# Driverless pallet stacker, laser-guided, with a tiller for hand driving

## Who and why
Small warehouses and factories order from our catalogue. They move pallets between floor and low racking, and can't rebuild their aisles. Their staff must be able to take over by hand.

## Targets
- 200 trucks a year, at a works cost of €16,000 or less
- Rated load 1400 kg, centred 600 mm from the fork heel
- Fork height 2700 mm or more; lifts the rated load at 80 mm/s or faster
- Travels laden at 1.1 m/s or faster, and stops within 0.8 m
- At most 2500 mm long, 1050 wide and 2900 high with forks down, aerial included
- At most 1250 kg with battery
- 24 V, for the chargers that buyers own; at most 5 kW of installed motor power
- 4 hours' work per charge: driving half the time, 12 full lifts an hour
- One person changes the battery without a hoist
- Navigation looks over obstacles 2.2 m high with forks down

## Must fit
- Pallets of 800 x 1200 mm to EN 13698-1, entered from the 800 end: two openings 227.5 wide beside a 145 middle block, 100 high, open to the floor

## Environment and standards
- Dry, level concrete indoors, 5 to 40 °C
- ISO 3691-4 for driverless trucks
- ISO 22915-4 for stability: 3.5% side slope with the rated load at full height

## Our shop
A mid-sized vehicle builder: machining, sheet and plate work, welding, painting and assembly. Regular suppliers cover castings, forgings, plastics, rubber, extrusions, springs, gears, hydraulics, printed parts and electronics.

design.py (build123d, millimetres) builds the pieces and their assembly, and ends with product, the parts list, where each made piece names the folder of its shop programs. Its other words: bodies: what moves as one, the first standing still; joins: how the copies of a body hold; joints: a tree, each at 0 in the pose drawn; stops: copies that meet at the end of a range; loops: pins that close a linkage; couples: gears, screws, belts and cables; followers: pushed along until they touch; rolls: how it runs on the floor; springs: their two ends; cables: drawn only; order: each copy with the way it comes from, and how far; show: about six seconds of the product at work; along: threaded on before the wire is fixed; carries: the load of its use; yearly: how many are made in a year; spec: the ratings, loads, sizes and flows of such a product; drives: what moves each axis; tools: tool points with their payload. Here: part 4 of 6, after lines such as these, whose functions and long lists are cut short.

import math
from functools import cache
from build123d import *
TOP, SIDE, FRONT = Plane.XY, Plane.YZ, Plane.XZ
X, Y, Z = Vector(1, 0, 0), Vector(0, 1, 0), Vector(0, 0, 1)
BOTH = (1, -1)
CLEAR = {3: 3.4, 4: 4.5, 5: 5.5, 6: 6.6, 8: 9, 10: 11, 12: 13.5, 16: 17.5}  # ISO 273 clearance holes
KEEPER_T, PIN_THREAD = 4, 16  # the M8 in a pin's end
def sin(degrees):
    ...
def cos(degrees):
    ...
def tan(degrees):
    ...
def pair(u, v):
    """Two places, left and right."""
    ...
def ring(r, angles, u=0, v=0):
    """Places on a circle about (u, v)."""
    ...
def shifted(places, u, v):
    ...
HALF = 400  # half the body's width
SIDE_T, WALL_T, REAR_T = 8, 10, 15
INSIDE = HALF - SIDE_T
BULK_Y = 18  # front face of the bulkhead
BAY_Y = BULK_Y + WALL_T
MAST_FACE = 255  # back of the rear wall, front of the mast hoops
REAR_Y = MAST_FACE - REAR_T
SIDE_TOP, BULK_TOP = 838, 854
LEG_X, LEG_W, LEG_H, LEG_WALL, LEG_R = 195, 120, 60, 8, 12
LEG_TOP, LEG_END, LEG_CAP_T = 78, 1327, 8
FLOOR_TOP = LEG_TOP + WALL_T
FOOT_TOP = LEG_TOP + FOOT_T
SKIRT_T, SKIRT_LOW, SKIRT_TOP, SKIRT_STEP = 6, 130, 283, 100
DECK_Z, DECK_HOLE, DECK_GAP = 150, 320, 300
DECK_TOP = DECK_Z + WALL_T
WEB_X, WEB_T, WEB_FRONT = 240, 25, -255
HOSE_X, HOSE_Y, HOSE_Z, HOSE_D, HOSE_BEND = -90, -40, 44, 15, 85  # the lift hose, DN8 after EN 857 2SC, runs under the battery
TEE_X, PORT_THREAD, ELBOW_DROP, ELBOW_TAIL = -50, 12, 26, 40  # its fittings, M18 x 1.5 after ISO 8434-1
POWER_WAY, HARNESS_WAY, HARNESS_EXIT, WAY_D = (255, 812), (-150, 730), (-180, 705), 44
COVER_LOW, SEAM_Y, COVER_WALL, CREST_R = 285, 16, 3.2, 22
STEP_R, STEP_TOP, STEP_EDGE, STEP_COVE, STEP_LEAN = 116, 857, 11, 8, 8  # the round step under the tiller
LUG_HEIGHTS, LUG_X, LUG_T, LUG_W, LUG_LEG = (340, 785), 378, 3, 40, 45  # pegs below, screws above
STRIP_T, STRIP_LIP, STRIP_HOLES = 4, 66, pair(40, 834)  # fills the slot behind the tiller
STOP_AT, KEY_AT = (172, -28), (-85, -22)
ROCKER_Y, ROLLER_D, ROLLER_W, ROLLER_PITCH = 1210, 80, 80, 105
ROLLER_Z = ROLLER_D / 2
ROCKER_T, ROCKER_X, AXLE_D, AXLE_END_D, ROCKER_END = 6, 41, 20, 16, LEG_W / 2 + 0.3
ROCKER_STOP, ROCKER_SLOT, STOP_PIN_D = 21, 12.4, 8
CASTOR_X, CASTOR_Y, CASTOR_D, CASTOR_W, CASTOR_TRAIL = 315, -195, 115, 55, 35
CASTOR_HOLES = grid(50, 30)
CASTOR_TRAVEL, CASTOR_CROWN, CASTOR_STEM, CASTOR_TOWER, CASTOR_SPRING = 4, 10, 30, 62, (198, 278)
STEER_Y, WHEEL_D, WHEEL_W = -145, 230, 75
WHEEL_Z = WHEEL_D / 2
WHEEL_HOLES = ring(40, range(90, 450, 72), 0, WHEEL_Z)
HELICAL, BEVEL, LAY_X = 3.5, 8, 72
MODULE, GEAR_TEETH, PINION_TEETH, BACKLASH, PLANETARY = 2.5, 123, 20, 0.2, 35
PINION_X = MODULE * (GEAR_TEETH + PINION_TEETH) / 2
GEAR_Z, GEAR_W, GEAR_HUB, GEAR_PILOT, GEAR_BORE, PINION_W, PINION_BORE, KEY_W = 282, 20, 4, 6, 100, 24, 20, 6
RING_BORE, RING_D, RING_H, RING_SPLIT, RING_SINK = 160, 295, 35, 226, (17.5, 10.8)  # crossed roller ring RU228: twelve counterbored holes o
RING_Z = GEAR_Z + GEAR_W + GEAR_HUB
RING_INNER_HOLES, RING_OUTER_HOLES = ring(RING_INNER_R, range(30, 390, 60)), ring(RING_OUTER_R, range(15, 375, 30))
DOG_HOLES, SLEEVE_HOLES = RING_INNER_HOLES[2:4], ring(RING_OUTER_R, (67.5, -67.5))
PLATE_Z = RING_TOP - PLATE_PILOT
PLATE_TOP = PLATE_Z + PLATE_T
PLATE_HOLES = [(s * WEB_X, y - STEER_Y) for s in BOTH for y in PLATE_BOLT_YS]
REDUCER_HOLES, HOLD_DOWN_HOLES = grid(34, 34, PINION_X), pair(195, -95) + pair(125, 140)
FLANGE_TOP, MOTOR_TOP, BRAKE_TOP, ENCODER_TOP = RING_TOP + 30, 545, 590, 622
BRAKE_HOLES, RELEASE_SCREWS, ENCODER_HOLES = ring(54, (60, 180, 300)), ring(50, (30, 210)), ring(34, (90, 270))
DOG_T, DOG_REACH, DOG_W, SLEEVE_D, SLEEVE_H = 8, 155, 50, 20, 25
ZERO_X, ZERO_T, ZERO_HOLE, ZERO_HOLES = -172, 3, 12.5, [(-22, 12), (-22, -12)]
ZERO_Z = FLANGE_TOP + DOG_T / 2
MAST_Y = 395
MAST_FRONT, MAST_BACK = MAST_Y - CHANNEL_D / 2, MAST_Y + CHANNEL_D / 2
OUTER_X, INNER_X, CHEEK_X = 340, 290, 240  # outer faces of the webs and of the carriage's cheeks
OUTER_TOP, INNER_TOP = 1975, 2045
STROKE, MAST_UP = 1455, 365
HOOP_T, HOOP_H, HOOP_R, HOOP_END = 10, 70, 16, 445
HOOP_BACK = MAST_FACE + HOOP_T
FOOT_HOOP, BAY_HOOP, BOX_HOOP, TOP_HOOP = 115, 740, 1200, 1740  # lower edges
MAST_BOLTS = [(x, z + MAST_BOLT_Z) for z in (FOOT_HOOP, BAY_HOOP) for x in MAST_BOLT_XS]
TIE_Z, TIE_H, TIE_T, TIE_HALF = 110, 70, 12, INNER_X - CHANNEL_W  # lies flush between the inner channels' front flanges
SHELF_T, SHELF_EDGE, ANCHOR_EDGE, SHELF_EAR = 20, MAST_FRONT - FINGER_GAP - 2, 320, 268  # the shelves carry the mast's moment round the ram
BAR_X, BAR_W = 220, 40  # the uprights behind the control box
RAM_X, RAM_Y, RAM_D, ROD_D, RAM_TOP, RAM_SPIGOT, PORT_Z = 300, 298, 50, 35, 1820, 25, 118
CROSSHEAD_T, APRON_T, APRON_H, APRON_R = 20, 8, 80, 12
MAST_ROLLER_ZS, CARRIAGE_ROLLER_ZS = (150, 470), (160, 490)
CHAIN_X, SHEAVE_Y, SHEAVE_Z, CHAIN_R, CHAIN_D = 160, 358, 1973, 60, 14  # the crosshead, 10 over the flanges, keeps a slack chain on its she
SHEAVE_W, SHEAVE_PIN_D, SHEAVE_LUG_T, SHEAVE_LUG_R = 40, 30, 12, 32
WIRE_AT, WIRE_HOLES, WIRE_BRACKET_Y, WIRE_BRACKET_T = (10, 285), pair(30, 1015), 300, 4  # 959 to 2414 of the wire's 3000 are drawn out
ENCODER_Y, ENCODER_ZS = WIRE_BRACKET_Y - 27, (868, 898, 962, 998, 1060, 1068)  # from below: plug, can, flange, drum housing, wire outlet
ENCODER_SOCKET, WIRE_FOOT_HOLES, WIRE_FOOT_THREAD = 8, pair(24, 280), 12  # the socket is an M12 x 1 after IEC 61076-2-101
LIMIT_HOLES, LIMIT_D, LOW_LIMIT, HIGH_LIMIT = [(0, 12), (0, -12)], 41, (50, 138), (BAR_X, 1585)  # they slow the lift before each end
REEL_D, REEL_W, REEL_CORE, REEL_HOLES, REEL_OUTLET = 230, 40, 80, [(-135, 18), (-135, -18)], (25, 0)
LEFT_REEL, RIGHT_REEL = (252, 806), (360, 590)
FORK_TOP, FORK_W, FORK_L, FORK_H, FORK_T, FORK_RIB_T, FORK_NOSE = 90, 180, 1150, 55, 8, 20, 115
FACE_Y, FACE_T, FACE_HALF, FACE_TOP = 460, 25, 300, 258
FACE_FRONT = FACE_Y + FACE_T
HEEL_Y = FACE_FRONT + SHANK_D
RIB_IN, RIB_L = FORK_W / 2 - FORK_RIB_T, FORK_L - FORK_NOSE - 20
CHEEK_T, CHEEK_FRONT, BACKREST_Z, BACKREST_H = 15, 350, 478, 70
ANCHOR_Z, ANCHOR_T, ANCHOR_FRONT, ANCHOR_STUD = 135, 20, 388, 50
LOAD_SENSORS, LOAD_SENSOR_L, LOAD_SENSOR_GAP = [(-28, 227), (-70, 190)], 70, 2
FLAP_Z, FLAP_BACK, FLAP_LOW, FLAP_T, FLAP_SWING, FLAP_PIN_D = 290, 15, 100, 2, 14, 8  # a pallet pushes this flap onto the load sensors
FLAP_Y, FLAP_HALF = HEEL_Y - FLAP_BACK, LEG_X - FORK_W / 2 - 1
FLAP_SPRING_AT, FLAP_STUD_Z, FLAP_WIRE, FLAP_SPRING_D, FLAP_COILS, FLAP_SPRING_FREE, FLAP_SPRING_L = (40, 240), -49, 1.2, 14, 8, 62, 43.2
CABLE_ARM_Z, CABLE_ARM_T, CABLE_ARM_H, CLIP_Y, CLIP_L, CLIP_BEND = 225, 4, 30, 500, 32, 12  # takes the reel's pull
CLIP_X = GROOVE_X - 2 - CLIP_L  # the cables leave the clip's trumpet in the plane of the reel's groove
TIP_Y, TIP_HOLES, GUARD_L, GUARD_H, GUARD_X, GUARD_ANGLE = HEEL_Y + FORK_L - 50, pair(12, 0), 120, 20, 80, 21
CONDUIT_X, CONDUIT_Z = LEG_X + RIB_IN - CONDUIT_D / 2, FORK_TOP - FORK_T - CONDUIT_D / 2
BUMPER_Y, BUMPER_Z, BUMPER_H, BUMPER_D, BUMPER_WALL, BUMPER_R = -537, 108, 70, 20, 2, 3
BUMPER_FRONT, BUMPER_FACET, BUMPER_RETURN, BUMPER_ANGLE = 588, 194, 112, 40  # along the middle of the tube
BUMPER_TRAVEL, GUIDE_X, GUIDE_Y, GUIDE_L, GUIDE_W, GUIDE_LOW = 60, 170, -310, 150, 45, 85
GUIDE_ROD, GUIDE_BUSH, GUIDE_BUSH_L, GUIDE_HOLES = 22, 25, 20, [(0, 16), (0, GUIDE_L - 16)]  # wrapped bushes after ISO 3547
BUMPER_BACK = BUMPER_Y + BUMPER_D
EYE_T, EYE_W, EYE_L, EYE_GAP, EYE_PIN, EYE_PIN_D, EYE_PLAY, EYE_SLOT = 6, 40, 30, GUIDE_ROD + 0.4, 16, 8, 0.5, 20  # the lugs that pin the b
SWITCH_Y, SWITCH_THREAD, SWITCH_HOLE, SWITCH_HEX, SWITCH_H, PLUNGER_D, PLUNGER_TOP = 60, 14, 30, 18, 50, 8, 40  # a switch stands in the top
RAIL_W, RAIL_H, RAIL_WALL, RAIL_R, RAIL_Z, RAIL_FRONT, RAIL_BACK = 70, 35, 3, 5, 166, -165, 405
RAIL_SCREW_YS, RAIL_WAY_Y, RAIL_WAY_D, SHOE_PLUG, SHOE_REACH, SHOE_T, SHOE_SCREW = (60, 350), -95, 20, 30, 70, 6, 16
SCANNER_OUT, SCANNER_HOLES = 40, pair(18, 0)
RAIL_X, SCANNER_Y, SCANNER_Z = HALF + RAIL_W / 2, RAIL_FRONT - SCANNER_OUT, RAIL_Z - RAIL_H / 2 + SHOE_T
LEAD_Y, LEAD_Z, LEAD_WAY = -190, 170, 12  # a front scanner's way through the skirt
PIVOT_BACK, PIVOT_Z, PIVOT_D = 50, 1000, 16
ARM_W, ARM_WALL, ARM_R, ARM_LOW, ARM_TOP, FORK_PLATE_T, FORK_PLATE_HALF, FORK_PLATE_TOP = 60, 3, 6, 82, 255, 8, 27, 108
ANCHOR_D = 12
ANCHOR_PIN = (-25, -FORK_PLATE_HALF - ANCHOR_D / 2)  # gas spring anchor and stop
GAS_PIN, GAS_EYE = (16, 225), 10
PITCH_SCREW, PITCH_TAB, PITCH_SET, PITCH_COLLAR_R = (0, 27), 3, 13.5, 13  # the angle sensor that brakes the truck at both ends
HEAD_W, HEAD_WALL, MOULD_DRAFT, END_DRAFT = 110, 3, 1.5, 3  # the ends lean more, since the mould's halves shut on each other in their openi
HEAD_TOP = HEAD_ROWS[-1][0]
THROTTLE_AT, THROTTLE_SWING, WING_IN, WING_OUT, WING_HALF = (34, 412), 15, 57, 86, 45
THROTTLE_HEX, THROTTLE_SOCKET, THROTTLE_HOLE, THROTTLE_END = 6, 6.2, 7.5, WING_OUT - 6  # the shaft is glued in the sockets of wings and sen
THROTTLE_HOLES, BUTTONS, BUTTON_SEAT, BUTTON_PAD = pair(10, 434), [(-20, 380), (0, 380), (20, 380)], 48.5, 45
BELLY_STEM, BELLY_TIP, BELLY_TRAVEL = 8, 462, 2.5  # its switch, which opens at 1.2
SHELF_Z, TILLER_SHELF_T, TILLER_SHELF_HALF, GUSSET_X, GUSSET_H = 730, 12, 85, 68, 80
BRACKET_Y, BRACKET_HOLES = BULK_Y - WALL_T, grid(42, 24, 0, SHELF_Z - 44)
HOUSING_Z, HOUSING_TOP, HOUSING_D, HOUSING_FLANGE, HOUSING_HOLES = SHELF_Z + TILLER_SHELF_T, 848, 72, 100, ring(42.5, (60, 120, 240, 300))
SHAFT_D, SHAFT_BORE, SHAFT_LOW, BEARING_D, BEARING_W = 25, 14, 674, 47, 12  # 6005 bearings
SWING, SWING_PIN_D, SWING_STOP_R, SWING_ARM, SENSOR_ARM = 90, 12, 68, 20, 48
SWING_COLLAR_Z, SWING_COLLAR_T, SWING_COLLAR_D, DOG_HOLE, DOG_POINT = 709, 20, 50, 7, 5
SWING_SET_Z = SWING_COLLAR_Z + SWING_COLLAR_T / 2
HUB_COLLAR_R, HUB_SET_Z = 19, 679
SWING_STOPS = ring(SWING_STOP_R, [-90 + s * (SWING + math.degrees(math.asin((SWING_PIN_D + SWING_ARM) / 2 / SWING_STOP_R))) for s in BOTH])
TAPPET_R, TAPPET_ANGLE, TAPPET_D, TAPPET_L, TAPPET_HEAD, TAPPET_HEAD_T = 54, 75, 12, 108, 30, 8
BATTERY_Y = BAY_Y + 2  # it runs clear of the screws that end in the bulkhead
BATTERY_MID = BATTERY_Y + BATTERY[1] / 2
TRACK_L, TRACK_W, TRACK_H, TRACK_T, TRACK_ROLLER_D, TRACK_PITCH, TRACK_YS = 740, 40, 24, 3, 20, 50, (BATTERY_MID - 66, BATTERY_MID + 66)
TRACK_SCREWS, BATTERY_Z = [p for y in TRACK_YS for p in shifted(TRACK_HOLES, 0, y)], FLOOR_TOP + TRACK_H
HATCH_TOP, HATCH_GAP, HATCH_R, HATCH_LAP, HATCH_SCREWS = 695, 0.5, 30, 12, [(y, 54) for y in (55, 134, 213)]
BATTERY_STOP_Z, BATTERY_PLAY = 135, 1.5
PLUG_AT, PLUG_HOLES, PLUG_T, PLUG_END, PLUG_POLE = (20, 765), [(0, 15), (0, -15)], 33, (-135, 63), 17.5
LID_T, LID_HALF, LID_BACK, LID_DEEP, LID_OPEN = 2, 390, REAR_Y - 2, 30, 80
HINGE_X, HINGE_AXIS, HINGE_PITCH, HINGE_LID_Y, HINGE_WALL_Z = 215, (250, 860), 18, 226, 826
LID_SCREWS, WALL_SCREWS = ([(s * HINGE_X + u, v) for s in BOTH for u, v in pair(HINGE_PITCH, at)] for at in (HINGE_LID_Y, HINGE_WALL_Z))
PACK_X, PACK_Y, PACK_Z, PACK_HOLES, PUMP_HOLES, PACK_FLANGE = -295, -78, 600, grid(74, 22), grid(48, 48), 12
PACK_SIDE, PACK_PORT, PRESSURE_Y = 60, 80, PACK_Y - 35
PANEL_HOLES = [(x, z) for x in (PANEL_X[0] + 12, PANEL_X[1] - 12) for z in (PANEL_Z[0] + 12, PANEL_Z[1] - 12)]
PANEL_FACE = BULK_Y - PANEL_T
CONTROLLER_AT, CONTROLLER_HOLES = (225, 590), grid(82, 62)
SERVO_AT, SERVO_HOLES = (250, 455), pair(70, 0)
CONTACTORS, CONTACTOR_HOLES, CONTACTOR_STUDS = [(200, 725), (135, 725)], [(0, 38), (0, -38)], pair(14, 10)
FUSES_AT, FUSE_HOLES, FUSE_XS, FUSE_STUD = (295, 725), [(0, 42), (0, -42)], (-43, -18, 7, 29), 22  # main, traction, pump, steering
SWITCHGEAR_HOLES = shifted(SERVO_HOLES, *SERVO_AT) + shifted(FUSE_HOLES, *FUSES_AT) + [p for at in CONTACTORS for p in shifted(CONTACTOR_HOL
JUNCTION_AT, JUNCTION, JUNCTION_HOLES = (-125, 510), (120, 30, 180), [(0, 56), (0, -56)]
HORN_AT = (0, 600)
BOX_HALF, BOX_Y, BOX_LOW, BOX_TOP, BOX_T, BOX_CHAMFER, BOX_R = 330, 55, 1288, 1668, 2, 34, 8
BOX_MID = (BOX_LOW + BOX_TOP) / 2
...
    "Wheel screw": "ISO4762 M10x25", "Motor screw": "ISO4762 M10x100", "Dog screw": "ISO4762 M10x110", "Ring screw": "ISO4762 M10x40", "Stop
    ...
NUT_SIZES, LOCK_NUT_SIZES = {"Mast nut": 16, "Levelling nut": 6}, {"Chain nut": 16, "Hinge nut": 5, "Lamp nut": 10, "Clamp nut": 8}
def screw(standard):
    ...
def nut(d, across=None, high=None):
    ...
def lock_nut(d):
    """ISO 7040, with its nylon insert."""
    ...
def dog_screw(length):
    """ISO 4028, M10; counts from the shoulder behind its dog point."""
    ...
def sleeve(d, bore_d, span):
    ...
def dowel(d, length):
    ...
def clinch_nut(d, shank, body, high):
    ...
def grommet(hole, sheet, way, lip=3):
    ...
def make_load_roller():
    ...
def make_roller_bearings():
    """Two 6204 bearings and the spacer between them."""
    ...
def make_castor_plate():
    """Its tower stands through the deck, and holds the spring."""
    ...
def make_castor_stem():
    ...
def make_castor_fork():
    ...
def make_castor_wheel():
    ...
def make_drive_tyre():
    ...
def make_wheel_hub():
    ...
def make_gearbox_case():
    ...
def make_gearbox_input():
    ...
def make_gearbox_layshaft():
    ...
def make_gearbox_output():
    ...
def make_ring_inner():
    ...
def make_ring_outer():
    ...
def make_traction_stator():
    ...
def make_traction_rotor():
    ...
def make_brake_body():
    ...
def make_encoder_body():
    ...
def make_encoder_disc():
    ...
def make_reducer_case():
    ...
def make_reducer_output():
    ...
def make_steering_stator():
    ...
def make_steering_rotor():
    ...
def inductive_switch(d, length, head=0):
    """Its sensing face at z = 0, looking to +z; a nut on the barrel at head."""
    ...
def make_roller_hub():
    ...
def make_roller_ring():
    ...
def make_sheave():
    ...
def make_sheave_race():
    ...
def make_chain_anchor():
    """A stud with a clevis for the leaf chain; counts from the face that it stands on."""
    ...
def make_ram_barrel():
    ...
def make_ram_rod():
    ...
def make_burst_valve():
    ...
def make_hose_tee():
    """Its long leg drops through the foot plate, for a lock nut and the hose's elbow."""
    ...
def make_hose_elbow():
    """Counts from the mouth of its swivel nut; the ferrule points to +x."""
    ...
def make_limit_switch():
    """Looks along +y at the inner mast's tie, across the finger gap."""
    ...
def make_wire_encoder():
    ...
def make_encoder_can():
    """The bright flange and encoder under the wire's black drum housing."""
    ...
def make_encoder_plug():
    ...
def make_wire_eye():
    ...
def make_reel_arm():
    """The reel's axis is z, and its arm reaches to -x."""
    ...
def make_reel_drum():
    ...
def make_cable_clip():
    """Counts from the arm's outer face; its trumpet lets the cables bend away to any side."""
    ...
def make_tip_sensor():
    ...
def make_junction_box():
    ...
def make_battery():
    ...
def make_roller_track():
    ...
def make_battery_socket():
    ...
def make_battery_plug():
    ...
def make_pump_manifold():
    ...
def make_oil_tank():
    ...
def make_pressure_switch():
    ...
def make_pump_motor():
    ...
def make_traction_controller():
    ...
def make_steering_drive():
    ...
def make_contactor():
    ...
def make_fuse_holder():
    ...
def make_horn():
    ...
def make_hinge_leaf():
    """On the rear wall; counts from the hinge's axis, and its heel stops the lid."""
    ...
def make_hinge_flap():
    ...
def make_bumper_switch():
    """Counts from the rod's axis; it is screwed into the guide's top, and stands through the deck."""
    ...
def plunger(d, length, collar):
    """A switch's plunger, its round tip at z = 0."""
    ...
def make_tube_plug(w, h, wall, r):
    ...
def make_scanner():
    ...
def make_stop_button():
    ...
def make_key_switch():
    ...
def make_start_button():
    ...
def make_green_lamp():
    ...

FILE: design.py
def make_belly_switch():
    low = HEAD_TOP - HEAD_WALL
    flange = low - 13 * tan(END_DRAFT) - 0.05
    with BuildPart() as part:
        spin([(0, low - 26), (11, low - 26), (11, low - 3), (13, low - 3), (13, flange), (10, flange), (10, HEAD_TOP + 0.1), (13, HEAD_TOP + 0.1), (13, HEAD_TOP + 2), (0, HEAD_TOP + 2)])
        bore(BELLY_STEM + 0.1, (BELLY_TIP - 21, HEAD_TOP + 2))
        bore(12.2, (BELLY_TIP - 24 - BELLY_TRAVEL, BELLY_TIP - 20.8))
    return part.part


def make_throttle_sensor():
    y, z = THROTTLE_AT
    with BuildPart() as part:
        pad(oblong((y - 11, y + 10), (z - 14, z + 14), 3), SIDE, (-15, 15))
        pad(oblong((-15, 15), (z + 10, z + 27)), FRONT, (y - 11, y - 8))
        bore(13.1, (-15, 15), SIDE, THROTTLE_AT)
        holes(3.2, FRONT, THROTTLE_HOLES, (y - 11, y - 8))
        pocket(Pos(y, z) * sector(12, -90, THROTTLE_SWING + 8), SIDE, (-4.1, 4.1))
    return part.part


def sector(r, middle, half):
    return outline([(0, 0)] + ring(r, (middle - half, middle, middle + half)))

def make_throttle_rotor():
    with BuildPart() as part:
        boss(13, (-15, 15), SIDE, THROTTLE_AT)
        pad(Pos(*THROTTLE_AT) * sector(10.5, -90, 8), SIDE, (-4, 4))
        pocket(Pos(*THROTTLE_AT) * hexagon(THROTTLE_SOCKET), SIDE, (-15, 15))
    return part.part


def make_swing_sensor():
    top = SWING_COLLAR_Z - 2
    with BuildPart() as part:
        spin([(16.05, top - 24), (29, top - 24), (29, top), (16.05, top), (16.05, top - 8), (20.05, top - 8), (20.05, top - 16), (16.05, top - 16)])
        block((-7, 7), (25, SENSOR_ARM + 7), (top - 2, top))
        bore(CLEAR[5], (top - 2, top), at=(0, SENSOR_ARM))
    return part.part


def make_swing_sensor_hub():
    top = SWING_COLLAR_Z - 2
    with BuildPart() as part:
        spin([(0, SHAFT_LOW), (HUB_COLLAR_R, SHAFT_LOW), (HUB_COLLAR_R, top - 24.5), (16, top - 24.5), (16, top - 15.95), (20, top - 15.95), (20, top - 8.05), (16, top - 8.05), (16, top), (0, top)])
        bore(SLIP_BORE, (SHAFT_LOW, top))
        bore(4, (-HUB_COLLAR_R, 0), FRONT, (0, HUB_SET_Z))
    return part.part


def make_pitch_sensor():
    """Counts from the arm plate's inner face."""
    with BuildPart() as part:
        pad(oblong((-6, 6), (15, PITCH_SCREW[1] + 6), 3), TOP, (0, PITCH_TAB))
        spin([(11.05, 0), (19, 0), (19, 10), (11.05, 10), (11.05, 7), (14.05, 7), (14.05, 3), (11.05, 3)])
        bore(CLEAR[4], (0, PITCH_TAB), at=PITCH_SCREW)
    return part.part


def make_pitch_sensor_hub():
    with BuildPart() as part:
        spin([(0, 0.5), (11, 0.5), (11, 3.05), (14, 3.05), (14, 6.95), (11, 6.95), (11, 10.5), (PITCH_COLLAR_R, 10.5), (PITCH_COLLAR_R, PITCH_SET + 3), (0, PITCH_SET + 3)])
        bore(PIVOT_D, (0, PITCH_SET + 3))
        bore(3, (0, PITCH_COLLAR_R), SIDE, (0, PITCH_SET))
    return part.part


GAS_L = math.dist(ANCHOR_PIN, GAS_PIN)
GAS_STROKE, GAS_BODY = 60, 115


def make_gas_barrel():
    """Hangs from its upper eye."""
    with BuildPart() as part:
        spin([(0, -GAS_BODY), (9, -GAS_BODY, 2), (9, -16, 2), (4, -16), (4, -7), (0, -7)])
        boss(19, about(0, GAS_EYE), SIDE)
        bore(ANCHOR_D + 0.1, about(0, GAS_EYE), SIDE)
        bore(8.1, (-GAS_BODY, 10 - GAS_BODY))
        bore(15.1, (10 - GAS_BODY, 26 + GAS_STROKE - GAS_BODY))
    return part.part


def make_gas_rod():
    with BuildPart() as part:
        boss(8, (7 - GAS_L, 16 - GAS_BODY))
        boss(15, (16 - GAS_BODY, 26 - GAS_BODY))
        boss(19, about(0, GAS_EYE), SIDE, (0, -GAS_L))
        bore(ANCHOR_D + 0.1, about(0, GAS_EYE), SIDE, (0, -GAS_L))
    return part.part


def make_screen():
    with BuildPart() as part:
        pad(oblong(about(0, SCREEN[0]), about(0, SCREEN[1]), 5), FRONT, (-9, 0))
        pad(oblong(about(0, SCREEN_CUT[0]), about(0, SCREEN_CUT[1]), 3), FRONT, (0, 40))
        pocket(oblong((-117.5, 117.5), (-73.5, 77.5)), FRONT, (-9, -6))
        holes(4, FRONT, SCREEN_HOLES, (-7.5, 0))
    return part.part


def make_screen_glass():
    with BuildPart() as part:
        pad(oblong((-116, 116), (-72, 76)), FRONT, (-7.5, -6))
    return part.part


def make_latch_body():
    with BuildPart() as part:
        pad(oblong((-16, 16), (-44, 44), 7), FRONT, (-9, 0))
        boss(22, (0, LATCH_GRIP - 0.1), FRONT)
        bore(12.1, (-9, LATCH_GRIP), FRONT)
        pocket(sector(9.5, 45, 60), FRONT, (3.9, 8.1))
        holes(4, FRONT, LATCH_HOLES, (-7.5, 0))
    return part.part


def make_latch_handle():
    with BuildPart() as part:
        pad(oblong((-8, 8), (-36, 10), 5), FRONT, (-15, -9.1))
        boss(12, (-9.1, LATCH_GRIP), FRONT)
        pad(sector(8, 0, 15), FRONT, (4, 8))
        pad(oblong((-4, 4), (-4, 4)), FRONT, (LATCH_GRIP, LATCH_GRIP + CAM_T - 0.1))
        bore(5, (3, LATCH_GRIP + CAM_T), FRONT)
    return part.part


def make_fan():
    with BuildPart() as part:
        block((-40, 40), (-40, 40), (-25, 0), 4)
        bore(76, (-22, 0))
        for a in range(4):
            pocket(sector(37, 90 * a, 38), TOP, (-25, -22))
        boss(32, (-25, -3))
        for a in range(7):
            pad(sector(36, a * 360 / 7, 14), TOP, (-16, -8))
        holes(4, TOP, FAN_HOLES, (-25, 0))
    return part.part


def make_fan_grille():
    with BuildPart() as part:
        block((-45, 45), (-45, 45), (0, 4), 5)
        for r in (10, 18, 26, 34):
            spin([(r - 2.5, 0), (r + 2.5, 0), (r + 2.5, 4), (r - 2.5, 4)], Mode.SUBTRACT)
        block((-40, 40), (-1.5, 1.5), (0, 4))
        block((-1.5, 1.5), (-40, 40), (0, 4))
        holes(CLEAR[4], TOP, FAN_HOLES, (0, 4))
    return part.part


def make_computer():
    with BuildPart() as part:
        pad(oblong((-96, 96), (-56, 56), 3), FRONT, (-3, 0))
        pad(oblong((-78, 78), (-60, 60), 4), FRONT, (-56, -3))
        for k in range(-6, 7):
            block(about(11 * k, 6), (-56, -46), (-60, 60), mode=Mode.SUBTRACT)
        holes(CLEAR[4], FRONT, COMPUTER_HOLES, (-3, 0))
    return part.part


def make_din_rail():
    with BuildPart() as part:
        pad(outline([(0, -13.5), (-6.5, -13.5), (-6.5, -17.5), (-7.5, -17.5), (-7.5, -12.5), (-1, -12.5), (-1, 12.5), (-7.5, 12.5), (-7.5, 17.5), (-6.5, 17.5), (-6.5, 13.5), (0, 13.5)]), SIDE, about(0, DIN_L))
        holes(CLEAR[4], FRONT, shifted(DIN_SCREWS, 0, -DIN_Z), (-1, 0))
    return part.part


def din_unit(name):
    _, width, depth, height = DIN_UNITS[name]
    high = height / 2
    with BuildPart() as part:
        pad(outline([(-4, -high), (-4, high), (-0.6 * depth, high), (-0.6 * depth, high - 12), (-depth, high - 12, 3), (-depth, 12 - high, 3), (-0.6 * depth, 12 - high), (-0.6 * depth, -high)]), SIDE, about(0, width))
        pocket(oblong((-7.5, -6.5), (-17.5, 17.5)), SIDE, about(0, width))
        pocket(oblong((-6.5, -4), (-16.8, 16.8)), SIDE, about(0, width))
    return part.part


def make_laser_body():
    with BuildPart() as part:
        spin([(0, 0), (52, 0), (52, 22), (46, 26), (56, 100), (0, 100)])
        holes(6, TOP, LASER_HOLES, (0, 12))
    return part.part


def make_laser_cap():
    return turned([(0, 100), (60, 100), (60, 160, 8), (0, 160)])


def make_radio():
    with BuildPart() as part:
        block((-20, 20), (-28, 28), (0, 185), 4)
        spin([(0, 185), (7, 185), (5, 245, 3), (0, 245)])
        holes(4, TOP, RADIO_HOLES, (0, 12))
    return part.part


# ---- Where the pieces stand

def aim(point, way, across=None):
    """At a point, with the piece's z along way."""
    way = Vector(way)
    return Location(Plane(Vector(point), x_dir=across or (Y if abs(way.X) > 0.9 else X - way * way.X), z_dir=way))


def spot(view, place, at):
    u, v = place
    return Vector((u, v, at) if view is TOP else (at, u, v) if view is SIDE else (u, at, v))


def seats(view, places, at, way, within=Location()):
    """Seats for screws or nuts on a face of that view, their heads toward way."""
    return [within * aim(spot(view, place, at), way) for place in places]


def screws(name, places):
    return [place * screw(SCREWS[name]) for place in places]


def nuts(name, places):
    return [place * (nut(NUT_SIZES[name]) if name in NUT_SIZES else lock_nut(LOCK_NUT_SIZES[name])) for place in places]


def both(place):
    """A list of places for the right side and then the left."""
    return [p for s in BOTH for p in place(s)]


def copies(piece, places):
    return [place * piece for place in places]


OVER = Rot(0, 180, 0)  # turns a piece over from right to left
AXIS = Pos(0, STEER_Y, 0)
INNER, CARRIAGE = Pos(0, 0, MAST_UP), Pos(0, 0, 2 * MAST_UP)
PIVOT_Y = STEER_Y + PIVOT_BACK
ARM = Pos(0, PIVOT_Y, PIVOT_Z)
GAS_LEAN = math.degrees(math.atan2(ANCHOR_PIN[0] - GAS_PIN[0], GAS_PIN[1] - ANCHOR_PIN[1]))
GAS = ARM * Pos(0, *GAS_PIN) * Rot(GAS_LEAN, 0, 0)
PITCH_SEAT = ARM * aim((-ARM_W / 2, 0, 0), X)
WHEEL = aim((0, STEER_Y, WHEEL_Z), X)
PINION = Pos(PINION_X, STEER_Y, 0)
PINION_PHASE = Rot(0, 0, 180 / PINION_TEETH)
ROLLERS = both(lambda s: [aim((s * LEG_X, ROCKER_Y + k * ROLLER_PITCH / 2, ROLLER_Z), X) for k in BOTH])
ROCKER_PINS = [aim((s * LEG_X, ROCKER_Y, ROLLER_Z), -s * X) for s in BOTH]
CASTORS = [Pos(s * CASTOR_X, CASTOR_Y, 0) for s in BOTH]
STUBS = both(lambda s: [INNER * aim((s * INNER_X, MAST_Y, z), s * X, Y) for z in MAST_ROLLER_ZS]) + both(lambda s: [CARRIAGE * aim((s * CHEEK_X, MAST_Y, z), s * X, Y) for z in CARRIAGE_ROLLER_ZS])
SHEAVES = [INNER * aim((s * CHAIN_X, SHEAVE_Y, SHEAVE_Z), s * X) for s in BOTH]
RAMS = [Pos(s * RAM_X, RAM_Y, 0) * Rot(0, 0, 90 - 90 * s) for s in BOTH]
ANCHORS = [Pos(s * CHAIN_X, SHEAVE_Y - CHAIN_R, TOP_HOOP + HOOP_H) for s in BOTH] + [CARRIAGE * Pos(s * CHAIN_X, SHEAVE_Y + CHAIN_R, ANCHOR_Z + ANCHOR_T) for s in BOTH]
REELS = [aim((HALF, *RIGHT_REEL), X), aim((-HALF, *LEFT_REEL), -X)]
LIMITS = [Pos(LOW_LIMIT[0], HOOP_BACK, LOW_LIMIT[1]), Pos(HIGH_LIMIT[0], HOOP_BACK, HIGH_LIMIT[1])]
TIPS = [CARRIAGE * Pos(s * LEG_X, TIP_Y, FORK_TOP - FORK_T) for s in BOTH]
FLAP = CARRIAGE * Pos(0, FLAP_Y, FLAP_Z) * Rot(FLAP_SWING, 0, 0)
FLAP_SPRING = CARRIAGE * aim((FLAP_SPRING_AT[0], FACE_FRONT + FLAP_SPRING_D / 2 * sin(FLAP_SWING / 2), FLAP_SPRING_AT[1]), (0, cos(FLAP_SWING / 2), sin(FLAP_SWING / 2)))
LOAD_SENSOR_Y = HEEL_Y - FLAP_T - LOAD_SENSOR_GAP
ELBOWS = [aim((PACK_X + PACK_PORT - PORT_THREAD, HOSE_Y, PACK_Z), -X, -Z), aim((TEE_X, RAM_Y, HOSE_Z + ELBOW_DROP), Z, -Y)]
CENTRING = Pos(0, STEER_Y, HOUSING_TOP)
CLIPS = [CARRIAGE * aim((s * CLIP_X, CLIP_Y, CABLE_ARM_Z), s * X, Z) for s in BOTH]
GUIDES = [Pos(s * GUIDE_X, GUIDE_Y, BUMPER_Z) for s in BOTH]
BUMPER_SWITCHES = [p * Pos(0, SWITCH_Y, 0) for p in GUIDES]
ROD_ENDS = [p * aim((0, GUIDE_L, 0), Y) for p in GUIDES]
BUMPER_MID = BUMPER_Y + BUMPER_D / 2
FACET = Pos(BUMPER_FRONT / 2, BUMPER_MID, 0) * Rot(0, 0, BUMPER_ANGLE)
RETURN = FACET * Pos(BUMPER_FACET, 0, 0) * Rot(0, 0, 90 - BUMPER_ANGLE)
BUMPER_SIDES = [Pos(0, 0, BUMPER_Z), Pos(0, 0, BUMPER_Z) * OVER]
RAILS = [Pos(RAIL_X, 0, RAIL_Z), Pos(-RAIL_X, 0, RAIL_Z) * OVER]
SHOE = Pos(RAIL_X, RAIL_BACK, RAIL_Z) * Rot(0, 0, 180)
SCANNERS = [Pos(s * RAIL_X, SCANNER_Y, SCANNER_Z) for s in BOTH] + [SHOE * Pos(0, -SCANNER_OUT, SCANNER_Z - RAIL_Z)]
LUGS = [p for z in LUG_HEIGHTS for p in (Pos(LUG_X, BULK_Y, z), Pos(-LUG_X, BULK_Y, z) * OVER)]
HINGES = [Pos(s * HINGE_X, *HINGE_AXIS) for s in BOTH]
PACK = Pos(PACK_X, BULK_Y, PACK_Z)
PUMP = Pos(PACK_X, PACK_Y, PACK_Z)
DOOR_ENDS = [aim((*DOOR_PIVOT, BOX_MID + s * (DOOR_H / 2 + DOOR_GAP[1])), s * Z, X) for s in BOTH]
LATCH = Pos(LATCH_AT[0], BOX_Y, LATCH_AT[1])
FAN = aim((BOX_HALF, *FAN_AT), X)
LAMPS = [aim((s * LAMP_X, MAST_FACE, LAMP_Z), -Y) for s in BOTH]
POSTS = [Pos(s * POST_X, POST_Y, 0) for s in BOTH]
LASER = Pos(0, LASER_Y, LEVEL_Z + PLATFORM_T)
STRUT_TOP = (CROSSBAR_Y + CROSSBAR_W / 2, CROSSBAR_Z)


def on_wall(at, face=PANEL_FACE):
    return Pos(at[0], face, at[1])


if __name__ == "__main__":
    stop_seat, key_seat = (Location(cover_seat(at)) for at in (STOP_AT, KEY_AT))
    door_seats = seats(FRONT, DOOR_CONTROLS, BOX_Y, -Y)
    green_seat = Pos(*GREEN_AT, BOX_TOP)
    assembly = Compound(children=[
        Pos(HALF - SIDE_T / 2, 0, 0) * make_right_side_plate(),  # Right side plate-1
        Pos(SIDE_T / 2 - HALF, 0, 0) * make_left_side_plate(),  # Left side plate-1
        Pos(SIDE_T / 2 - HALF, 0, 0) * make_battery_hatch(),  # Battery hatch-1
        Pos(-INSIDE, 0, 0) * make_hatch_lip(),  # Hatch lip-1
        Pos(-INSIDE, 0, 0) * make_hatch_bar(),  # Hatch bar-1
        *screws("Hatch screw", seats(SIDE, HATCH_SCREWS, -HALF, -X)),  # Hatch screw
        *copies(make_battery_stop(), [Pos(0, BATTERY_MID, BATTERY_STOP_Z) * Rot(0, 0, 90 - 90 * s) for s in BOTH]),  # Battery stop
        Pos(0, BULK_Y, 0) * make_bulkhead(),  # Bulkhead-1
        Pos(0, REAR_Y, 0) * make_rear_wall(),  # Rear wall-1
        Pos(0, BAY_Y, LEG_TOP) * make_battery_floor(),  # Battery floor-1
        Pos(0, 0, LEG_TOP) * make_foot_plate(),  # Foot plate-1
        Location() * make_skirt(),  # Skirt-1
        *copies(make_scanner_shelf(), [Pos(0, 0, SCANNER_Z - SHOE_T / 2), Pos(0, 0, SCANNER_Z - SHOE_T / 2) * OVER]),  # Scanner shelf
        Pos(0, 0, DECK_Z) * make_deck(),  # Deck-1
        *copies(make_drive_web(), [Pos(s * WEB_X, 0, 0) for s in BOTH]),  # Drive web
        *copies(make_leg(), [Pos(s * LEG_X, 0, LEG_TOP - LEG_H / 2) for s in BOTH]),  # Leg
        *copies(make_leg_cap(), [Pos(s * LEG_X, LEG_END, LEG_TOP - LEG_H / 2) for s in BOTH]),  # Leg cap
        Pos(0, STEER_Y, SHELF_Z) * make_tiller_shelf(),  # Tiller shelf-1
        Pos(0, STEER_Y, HOUSING_Z) * Rot(0, 0, TAPPET_ANGLE) * make_swing_cam(),  # Swing cam-1
        *copies(make_shelf_gusset(), [Pos(s * GUSSET_X, BRACKET_Y, SHELF_Z) for s in BOTH]),  # Shelf gusset
        Pos(0, BRACKET_Y, 0) * make_bracket_back(),  # Bracket back-1
        *screws("Bracket screw", seats(FRONT, BRACKET_HOLES, BRACKET_Y, -Y)),  # Bracket screw

        *copies(make_rocker_plate(), both(lambda s: [Pos(s * LEG_X + k * (ROCKER_X + ROCKER_T / 2), ROCKER_Y, ROLLER_Z) for k in BOTH])),  # Rocker plate
        *copies(make_roller_axle(), ROLLERS),  # Roller axle
        *copies(make_load_roller(), ROLLERS),  # Load roller
        *copies(make_roller_bearings(), ROLLERS),  # Roller bearings
        *copies(make_rocker_pin(), ROCKER_PINS),  # Rocker pin
        *copies(sleeve(24, 8.4, (0, 2)), [p * Pos(0, 0, ROCKER_END) for p in ROCKER_PINS]),  # Rocker washer
        *screws("Rocker screw", [p * Pos(0, 0, ROCKER_END + 2) for p in ROCKER_PINS]),  # Rocker screw
        *copies(dowel(STOP_PIN_D, 20), both(lambda s: [aim((s * LEG_X + k * LEG_W / 2, ROCKER_Y, ROLLER_Z + ROCKER_STOP), -k * X) for k in BOTH])),  # Rocker stop pin
        *copies(make_castor_plate(), CASTORS),  # Castor plate
        *copies(make_castor_stem(), CASTORS),  # Castor stem
        *copies(sleeve(50, 26, (0, CASTOR_SPRING[1] - CASTOR_SPRING[0])), [c * Pos(0, 0, CASTOR_SPRING[0]) for c in CASTORS]),  # Castor spring
        *copies(make_castor_fork(), CASTORS),  # Castor fork
        *copies(make_castor_wheel(), [c * aim((0, CASTOR_TRAIL, CASTOR_D / 2), X) for c in CASTORS]),  # Castor wheel
        *screws("Castor screw", [p for c in CASTORS for p in seats(TOP, CASTOR_HOLES, DECK_Z - 6, -Z, c)]),  # Castor screw

        Pos(0, STEER_Y, PLATE_Z) * make_drive_plate(),  # Drive plate-1
        *screws("Drive plate screw", seats(TOP, PLATE_HOLES, PLATE_TOP, Z, AXIS)),  # Drive plate screw
        Pos(0, STEER_Y, RING_Z) * make_ring_outer(),  # Slewing ring outer-1
        Pos(0, STEER_Y, RING_Z) * make_ring_inner(),  # Slewing ring inner-1
        *screws("Ring screw", seats(TOP, RING_OUTER_HOLES, RING_Z + RING_SINK[1], -Z, AXIS)),  # Ring screw
        *copies(make_stop_sleeve(), seats(TOP, SLEEVE_HOLES, PLATE_TOP, Z, AXIS)),  # Stop sleeve
        *screws("Stop screw", seats(TOP, SLEEVE_HOLES, PLATE_TOP + SLEEVE_H, Z, AXIS)),  # Stop screw
        Pos(0, STEER_Y, GEAR_Z) * make_steering_gear(),  # Steering gear-1
        AXIS * make_gearbox_case(),  # Gearbox case-1
        AXIS * make_gearbox_input(),  # Gearbox input-1
        Pos(LAY_X, STEER_Y, 0) * make_gearbox_layshaft(),  # Gearbox layshaft-1
        WHEEL * make_gearbox_output(),  # Gearbox output-1
        WHEEL * make_wheel_hub(),  # Wheel hub-1
        WHEEL * make_drive_tyre(),  # Drive tyre-1
        *screws("Wheel screw", seats(SIDE, WHEEL_HOLES, 8, -X, AXIS)),  # Wheel screw
        AXIS * make_traction_stator(),  # Traction stator-1
        AXIS * make_traction_rotor(),  # Traction rotor-1
        *screws("Motor screw", seats(TOP, [p for p in RING_INNER_HOLES if p not in DOG_HOLES], FLANGE_TOP, Z, AXIS)),  # Motor screw
        Pos(0, STEER_Y, FLANGE_TOP) * make_steering_dog(),  # Steering dog-1
        *screws("Dog screw", seats(TOP, DOG_HOLES, FLANGE_TOP + DOG_T, Z, AXIS)),  # Dog screw
        AXIS * make_brake_body(),  # Brake body-1
        AXIS * sleeve(88, 19, (MOTOR_TOP + 4, MOTOR_TOP + 16)),  # Brake disc-1
        *screws("Brake screw", seats(TOP, BRAKE_HOLES, BRAKE_TOP, Z, AXIS)),  # Brake screw
        AXIS * make_encoder_body(),  # Encoder body-1
        AXIS * make_encoder_disc(),  # Encoder disc-1
        *screws("Encoder screw", seats(TOP, ENCODER_HOLES, BRAKE_TOP + 2, Z, AXIS)),  # Encoder screw
        PINION * make_reducer_case(),  # Reducer case-1
        PINION * PINION_PHASE * make_reducer_output(),  # Reducer output-1
        PINION * make_steering_stator(),  # Steering stator-1
        PINION * make_steering_rotor(),  # Steering rotor-1
        *screws("Reducer screw", seats(TOP, REDUCER_HOLES, PLATE_TOP + 12, Z, AXIS)),  # Reducer screw
        PINION * PINION_PHASE * Pos(0, 0, GEAR_Z - 2) * make_steering_pinion(),  # Steering pinion-1
        *copies(make_pin_keeper(), [PINION * Pos(0, 0, GEAR_Z - 2 - KEEPER_T)] + [p * Pos(0, 0, SHEAVE_SPAN) for p in SHEAVES] + [p * Pos(0, 0, LEG_TOP - KEEPER_T) for p in RAMS] + ROD_ENDS),  # Pin keeper
        *screws("Pinion screw", seats(TOP, [(0, 0)], GEAR_Z - 2 - KEEPER_T, -Z, PINION)),  # Pinion screw
        Pos(ZERO_X, STEER_Y, PLATE_TOP) * make_zero_bracket(),  # Zero bracket-1
        *screws("Zero bracket screw", seats(TOP, shifted(ZERO_HOLES, ZERO_X, 0), PLATE_TOP + ZERO_T, Z, AXIS)),  # Zero bracket screw
        aim((-DOG_REACH - 2, STEER_Y, ZERO_Z), X) * inductive_switch(12, 40, -DOG_REACH - 2 - ZERO_X + ZERO_T),  # Zero switch-1
        aim((ZERO_X, STEER_Y, ZERO_Z), X) * nut(12, 17, 4),  # Zero switch nut-1

        *copies(make_outer_channel(), [Pos(s * OUTER_X, MAST_Y, FOOT_TOP) * Rot(0, 0, 90 * s) for s in BOTH]),  # Outer channel
        Pos(0, 0, FOOT_HOOP) * make_foot_hoop(),  # Foot hoop-1
        Pos(0, 0, BAY_HOOP) * make_bay_hoop(),  # Bay hoop-1
        Pos(0, 0, BOX_HOOP) * make_box_hoop(),  # Box hoop-1
        Pos(0, 0, TOP_HOOP) * make_top_hoop(),  # Top hoop-1
        *copies(make_mast_shelf(), [Pos(0, 0, z + HOOP_H - SHELF_T) for z in (FOOT_HOOP, BAY_HOOP)]),  # Mast shelf
        Pos(0, 0, TOP_HOOP + HOOP_H - ANCHOR_T) * make_anchor_shelf(),  # Anchor shelf-1
        *copies(make_box_bar(), [Pos(s * BAR_X, MAST_FACE, 0) for s in BOTH]),  # Box bar
        *screws("Mast bolt", seats(FRONT, MAST_BOLTS, REAR_Y, -Y)),  # Mast bolt
        *nuts("Mast nut", seats(FRONT, MAST_BOLTS, HOOP_BACK, Y)),  # Mast nut
        *copies(make_ram_barrel(), RAMS),  # Ram barrel
        *copies(make_ram_rod(), [INNER * p for p in RAMS]),  # Ram rod
        *screws("Ram foot screw", seats(TOP, pair(RAM_X, RAM_Y), LEG_TOP - KEEPER_T, -Z)),  # Ram foot screw
        *copies(make_burst_valve(), [p * aim((-20, 0, PORT_Z), -X) for p in RAMS]),  # Burst valve
        Pos(TEE_X, RAM_Y, FOOT_TOP) * make_hose_tee(),  # Hose tee-1
        aim((TEE_X, RAM_Y, LEG_TOP), -Z) * nut(18, 24, 6),  # Tee nut-1
        *copies(make_hose_elbow(), ELBOWS),  # Hose elbow
        *copies(make_limit_switch(), LIMITS),  # Limit switch
        *screws("Limit switch screw", [p for at in LIMITS for p in seats(FRONT, LIMIT_HOLES, LIMIT_D, Y, at)]),  # Limit switch screw
        Pos(WIRE_AT[0], 0, 0) * make_wire_bracket(),  # Wire bracket-1
        *screws("Wire bracket screw", seats(TOP, shifted(WIRE_FOOT_HOLES, WIRE_AT[0], 0), BAY_HOOP + HOOP_H + WIRE_BRACKET_T, Z)),  # Wire bracket screw
        Pos(WIRE_AT[0], 0, 0) * make_wire_encoder(),  # Wire encoder-1
        Pos(WIRE_AT[0], 0, 0) * make_encoder_can(),  # Encoder can-1
        Pos(WIRE_AT[0], ENCODER_Y, 0) * make_encoder_plug(),  # Encoder plug-1
        *screws("Wire encoder screw", seats(FRONT, shifted(WIRE_HOLES, WIRE_AT[0], 0), WIRE_BRACKET_Y + WIRE_BRACKET_T, Y)),  # Wire encoder screw
        INNER * Pos(*WIRE_AT, INNER_TOP) * make_wire_eye(),  # Wire eye-1
        *copies(make_reel_arm(), REELS),  # Reel arm
        *copies(make_reel_drum(), REELS),  # Reel drum
        *screws("Reel screw", [p for at in REELS for p in seats(TOP, REEL_HOLES, 4, Z, at)]),  # Reel screw

        *copies(make_inner_channel(), [INNER * Pos(s * INNER_X, MAST_Y, FOOT_TOP) * Rot(0, 0, 90 * s) for s in BOTH]),  # Inner channel
        INNER * Pos(0, MAST_FRONT, TIE_Z) * make_mast_tie(),  # Mast tie-1

        INNER * Pos(0, 0, INNER_TOP) * make_crosshead(),  # Crosshead-1
        INNER * Pos(0, 0, INNER_TOP + CROSSHEAD_T) * make_crosshead_apron(),  # Crosshead apron-1
        *copies(sleeve(30, 17, (0, 3)), seats(TOP, pair(RAM_X, RAM_Y), INNER_TOP + CROSSHEAD_T, Z, INNER)),  # Ram washer
        *screws("Ram screw", seats(TOP, pair(RAM_X, RAM_Y), INNER_TOP + CROSSHEAD_T + 3, Z, INNER)),  # Ram screw
        *copies(make_sheave_lug(), both(lambda s: [INNER * Pos(s * CHAIN_X + k * (SHEAVE_SPAN - SHEAVE_LUG_T / 2), SHEAVE_Y, SHEAVE_Z) for k in BOTH])),  # Sheave lug
        *copies(make_sheave(), SHEAVES),  # Sheave
        *copies(make_sheave_race(), SHEAVES),  # Sheave race
        *copies(make_sheave_pin(), SHEAVES),  # Sheave pin
        *screws("Keeper screw", [p * Pos(0, 0, SHEAVE_SPAN + KEEPER_T) for p in SHEAVES] + [p * Pos(0, 0, KEEPER_T) for p in ROD_ENDS]),  # Keeper screw
        *copies(make_roller_stub(), STUBS),  # Roller stub
        *copies(make_roller_hub(), STUBS),  # Roller hub
        *copies(make_roller_ring(), STUBS),  # Roller ring
        *copies(make_chain_anchor(), ANCHORS),  # Chain anchor
        *nuts("Chain nut", [p * aim((0, 0, -ANCHOR_T), -Z) for p in ANCHORS]),  # Chain nut

        *copies(make_carriage_cheek(), [CARRIAGE * Pos(s * (CHEEK_X - CHEEK_T / 2), 0, 0) for s in BOTH]),  # Carriage cheek
        CARRIAGE * Pos(0, FACE_Y, 0) * make_carriage_face(),  # Carriage face-1
        CARRIAGE * Pos(0, FACE_Y, BACKREST_Z) * make_backrest(),  # Backrest-1
        CARRIAGE * Pos(0, 0, ANCHOR_Z) * make_anchor_bar(),  # Anchor bar-1
        *copies(make_fork_top(), [CARRIAGE * Pos(s * LEG_X, HEEL_Y, FORK_TOP) for s in BOTH]),  # Fork top
        *copies(make_fork_rib(), both(lambda s: [CARRIAGE * Pos(s * LEG_X + k * (FORK_W - FORK_RIB_T) / 2, HEEL_Y, FORK_TOP) for k in BOTH])),  # Fork rib
        *copies(make_tip_guard(), both(lambda s: [CARRIAGE * Pos(s * LEG_X + k * GUARD_X, HEEL_Y + RIB_L + 2, FORK_TOP - FORK_T) * Rot(0, 0, k * GUARD_ANGLE) for k in BOTH])),  # Tip guard
        *copies(make_fork_conduit(), seats(FRONT, pair(CONDUIT_X, CONDUIT_Z), HEEL_Y, Y, CARRIAGE)),  # Fork conduit
        *copies(make_cable_arm(), [CARRIAGE * Pos(0, 0, CABLE_ARM_Z), CARRIAGE * Pos(0, 0, CABLE_ARM_Z) * OVER]),  # Cable arm
        *copies(make_cable_clip(), CLIPS),  # Cable clip
        *copies(nut(16, 22, 5), [p * Pos(0, 0, -CABLE_ARM_T - 5) for p in CLIPS]),  # Clip nut
        *copies(make_tip_sensor(), TIPS),  # Tip sensor
        *screws("Tip sensor screw", [p for at in TIPS for p in seats(TOP, TIP_HOLES, -14, -Z, at)]),  # Tip sensor screw
        *copies(inductive_switch(18, LOAD_SENSOR_L, LOAD_SENSOR_Y - FACE_Y), seats(FRONT, LOAD_SENSORS, LOAD_SENSOR_Y, Y, CARRIAGE)),  # Load sensor
        FLAP * make_pallet_flap(),  # Pallet flap-1
        FLAP * aim((FLAP_SPRING_AT[0], FLAP_BACK, FLAP_STUD_Z), -Y) * turned([(0, 0), (3, 0), (3, 9.4), (2.4, 10), (0, 10)]),  # Flap stud-1
        *copies(dowel(FLAP_PIN_D, 30), [CARRIAGE * aim((s * (LEG_X - RIB_IN), FLAP_Y, FLAP_Z), -s * X) for s in BOTH]),  # Flap pin
        FLAP_SPRING * make_flap_spring(),  # Flap spring-1
        *screws("Flap screw", seats(FRONT, [FLAP_SPRING_AT], FACE_FRONT, Y, CARRIAGE)),  # Flap screw

        Pos(-BUMPER_FRONT / 2, BUMPER_MID, BUMPER_Z) * make_bumper_front(),  # Bumper front-1
        *copies(make_bumper_facet(), [p * FACET for p in BUMPER_SIDES]),  # Bumper facet
        *copies(make_bumper_return(), [p * RETURN for p in BUMPER_SIDES]),  # Bumper return
        *copies(make_tube_plug(BUMPER_D, BUMPER_H, BUMPER_WALL, BUMPER_R), [p * RETURN * aim((BUMPER_RETURN, 0, 0), X) for p in BUMPER_SIDES]),  # Bumper plug
        *copies(make_bumper_rod(), seats(FRONT, pair(GUIDE_X, BUMPER_Z), BUMPER_BACK, Y)),  # Bumper rod
        *copies(make_bumper_lug(), [Pos(GUIDE_X, BUMPER_BACK, BUMPER_Z + s * (EYE_GAP + EYE_T) / 2) for s in BOTH]),  # Bumper lug
        *copies(make_slotted_lug(), [Pos(-GUIDE_X, BUMPER_BACK, BUMPER_Z + s * (EYE_GAP + EYE_T) / 2) for s in BOTH]),  # Slotted lug
        *copies(dowel(EYE_PIN_D, 35), seats(TOP, pair(GUIDE_X, BUMPER_BACK + EYE_PIN), BUMPER_Z - 17.5, Z)),  # Bumper pin
        *copies(make_bumper_spring(), seats(FRONT, pair(GUIDE_X, BUMPER_Z), BUMPER_BACK + EYE_L, Y)),  # Bumper spring
        *copies(make_bumper_guide(), GUIDES),  # Bumper guide
        *copies(sleeve(GUIDE_BUSH, GUIDE_ROD + 0.06, (0, GUIDE_BUSH_L)), [p * aim((0, y, 0), Y) for y in (0, GUIDE_L - GUIDE_BUSH_L) for p in GUIDES]),  # Guide bush
        *copies(make_bumper_stop(), [p * Pos(0, GUIDE_L + KEEPER_T + BUMPER_TRAVEL, 0) for p in GUIDES]),  # Bumper stop
        *screws("Guide screw", both(lambda s: seats(TOP, shifted(GUIDE_HOLES, s * GUIDE_X, GUIDE_Y), DECK_TOP, Z))),  # Guide screw
        *copies(make_bumper_switch(), BUMPER_SWITCHES),  # Bumper switch
        *copies(plunger(PLUNGER_D, PLUNGER_TOP - NOTCH_FLOOR, 10), [p * Pos(0, 0, NOTCH_FLOOR) for p in BUMPER_SWITCHES]),  # Bumper plunger
        *copies(make_side_rail(), RAILS),  # Side rail
        RAILS[0] * aim((-RAIL_W / 2, RAIL_WAY_Y, 0), X) * grommet(RAIL_WAY_D, RAIL_WALL, RAIL_WAY_D - 7, 1.2),  # Rail grommet-1
        *copies(grommet(LEAD_WAY, SKIRT_T, LEAD_WAY - 7, 1.2), [Location(skirt_seat(s, LEAD_Y, LEAD_Z)) * OVER for s in BOTH]),  # Skirt grommet
        *screws("Rail screw", [p for at in RAILS for p in seats(SIDE, [(y, 0) for y in RAIL_SCREW_YS], RAIL_WALL - RAIL_W / 2, X, at)]),  # Rail screw
        SHOE * make_scanner_shoe(),  # Scanner shoe-1
        *screws("Shoe screw", [SHOE * aim((0, SHOE_SCREW, -RAIL_H / 2), -Z)]),  # Shoe screw
        *copies(make_scanner(), SCANNERS),  # Scanner
        *screws("Scanner screw", [p for at in SCANNERS for p in seats(TOP, SCANNER_HOLES, -SHOE_T, -Z, at)]),  # Scanner screw
        *copies(make_tube_plug(RAIL_W, RAIL_H, RAIL_WALL, RAIL_R), seats(FRONT, pair(RAIL_X, RAIL_Z), RAIL_FRONT, -Y) + [aim((-RAIL_X, RAIL_BACK, RAIL_Z), Y)]),  # Rail plug

        *copies(make_roller_track(), [Pos(0, y, FLOOR_TOP) for y in TRACK_YS]),  # Roller track
        *screws("Track screw", seats(TOP, TRACK_SCREWS, FLOOR_TOP + TRACK_T, Z)),  # Track screw
        Pos(0, BATTERY_Y, BATTERY_Z) * make_battery(),  # Battery-1
        on_wall(PLUG_AT, BAY_Y) * make_battery_socket(),  # Battery socket-1
        on_wall(PLUG_AT, BAY_Y) * make_battery_plug(),  # Battery plug-1
        *screws("Plug screw", seats(FRONT, shifted(PLUG_HOLES, *PLUG_AT), BAY_Y + PLUG_T, Y)),  # Plug screw
        Location() * make_battery_lid(),  # Battery lid-1
        *copies(make_hinge_leaf(), HINGES),  # Hinge leaf
        *copies(make_hinge_flap(), HINGES),  # Hinge flap
        *screws("Hinge screw", seats(TOP, LID_SCREWS, BULK_TOP + LID_T + 3, Z) + seats(FRONT, WALL_SCREWS, MAST_FACE + 3, Y)),  # Hinge screw
        *nuts("Hinge nut", seats(TOP, LID_SCREWS, BULK_TOP, -Z)),  # Hinge nut
        PACK * make_pump_manifold(),  # Pump manifold-1
        PUMP * make_oil_tank(),  # Oil tank-1
        aim((PACK_X + PACK_SIDE, PRESSURE_Y, PACK_Z), X) * make_pressure_switch(),  # Pressure switch-1
        PUMP * make_pump_motor(),  # Pump motor-1
        *screws("Pump screw", seats(TOP, PUMP_HOLES, 45, Z, PUMP)),  # Pump screw
        *screws("Pack screw", seats(FRONT, PACK_HOLES, -PACK_FLANGE, -Y, PACK)),  # Pack screw
        Pos(0, PANEL_FACE, 0) * make_power_panel(),  # Power panel-1
        *screws("Panel screw", seats(FRONT, PANEL_HOLES, PANEL_FACE, -Y)),  # Panel screw
        on_wall(CONTROLLER_AT) * make_traction_controller(),  # Traction controller-1
        *screws("Controller screw", seats(FRONT, CONTROLLER_HOLES, -8, -Y, on_wall(CONTROLLER_AT))),  # Controller screw
        on_wall(SERVO_AT) * make_steering_drive(),  # Steering drive-1
        *copies(make_contactor(), [on_wall(at) for at in CONTACTORS]),  # Contactor
        on_wall(FUSES_AT) * make_fuse_holder(),  # Fuse holder-1
        on_wall(JUNCTION_AT, BULK_Y) * make_junction_box(),  # Junction box-1
        *screws("Switchgear screw", seats(FRONT, SWITCHGEAR_HOLES, PANEL_FACE - 4, -Y) + seats(FRONT, shifted(JUNCTION_HOLES, *JUNCTION_AT), BULK_Y - 4, -Y)),  # Switchgear screw
        on_wall(HORN_AT, BULK_Y) * make_horn(),  # Horn-1
        *screws("Horn screw", seats(FRONT, [HORN_AT], BULK_Y - 3, -Y)),  # Horn screw
        *copies(grommet(WAY_D, WALL_T, WAY_D - 6), seats(FRONT, [POWER_WAY, HARNESS_WAY], BULK_Y, Y)),  # Wall grommet
        *copies(grommet(WAY_D, REAR_T, WAY_D - 6), seats(FRONT, [HARNESS_EXIT], REAR_Y, Y)),  # Rear grommet

        Location() * make_cover(),  # Cover-1
        Pos(0, STEER_Y, STEP_TOP) * make_collar(),  # Collar-1
        Location() * make_cover_strip(),  # Cover strip-1
        *screws("Strip screw", seats(FRONT, STRIP_HOLES, BULK_Y - STRIP_T, -Y)),  # Strip screw
        *copies(make_cover_lug(), LUGS),  # Cover lug
        *copies(clinch_nut(6, 8.7, 11, 4), [p * aim((0, -LUG_T, 0), -Y) for p in LUGS]),  # Cover nut
        *screws("Cover peg", [p * aim((0, -LUG_T - 4, 0), -Y) for p in LUGS[:2]]),  # Cover peg
        *screws("Cover screw", [p * aim((0, WALL_T, 0), Y) for p in LUGS[2:]]),  # Cover screw
        stop_seat * make_stop_button(),  # Stop button-1
        *copies(make_key_switch(), [key_seat, door_seats[1]]),  # Key switch
        door_seats[0] * make_start_button(),  # Start button-1
        green_seat * make_green_lamp(),  # Green lamp-1
        *copies(nut(22, 27, 5), [p * Pos(0, 0, -t - 5) for p, t in zip([stop_seat, key_seat, *door_seats, green_seat], (COVER_WALL, COVER_WALL, BOX_T, BOX_T, BOX_T))]),  # Panel nut

        Pos(0, STEER_Y, HOUSING_Z) * make_tiller_housing(),  # Tiller housing-1
        *screws("Housing screw", seats(TOP, HOUSING_HOLES, HOUSING_Z + 10, Z, AXIS)),  # Housing screw
        *copies(sleeve(BEARING_D, 32.1, (0, BEARING_W)), [Pos(0, STEER_Y, z) for z in (HOUSING_Z, HOUSING_TOP - BEARING_W)]),  # Tiller bearing outer
        *copies(sleeve(32, SHAFT_D, (0, BEARING_W)), [Pos(0, STEER_Y, z) for z in (HOUSING_Z, HOUSING_TOP - BEARING_W)]),  # Tiller bearing inner
        AXIS * make_tiller_shaft(),  # Tiller shaft-1
        AXIS * make_swing_collar(),  # Swing collar-1
        AXIS * make_swing_spacer(),  # Swing spacer-1
        *copies(dog_screw(16), [aim((s * SHAFT_D / 2, STEER_Y, SWING_SET_Z), s * X) for s in BOTH]),  # Swing screw
        *copies(dowel(SWING_PIN_D, 24), seats(TOP, SWING_STOPS, HOUSING_Z, -Z, AXIS)),  # Swing stop pin
        AXIS * make_swing_sensor(),  # Swing sensor-1
        AXIS * make_swing_sensor_hub(),  # Swing sensor hub-1
        *screws("Hub set screw", seats(FRONT, [(0, HUB_SET_Z)], -SHAFT_D / 2 - 6, -Y, AXIS)),  # Hub set screw
        AXIS * Pos(0, SENSOR_ARM, SWING_COLLAR_Z - 2) * make_sensor_post(),  # Sensor post-1
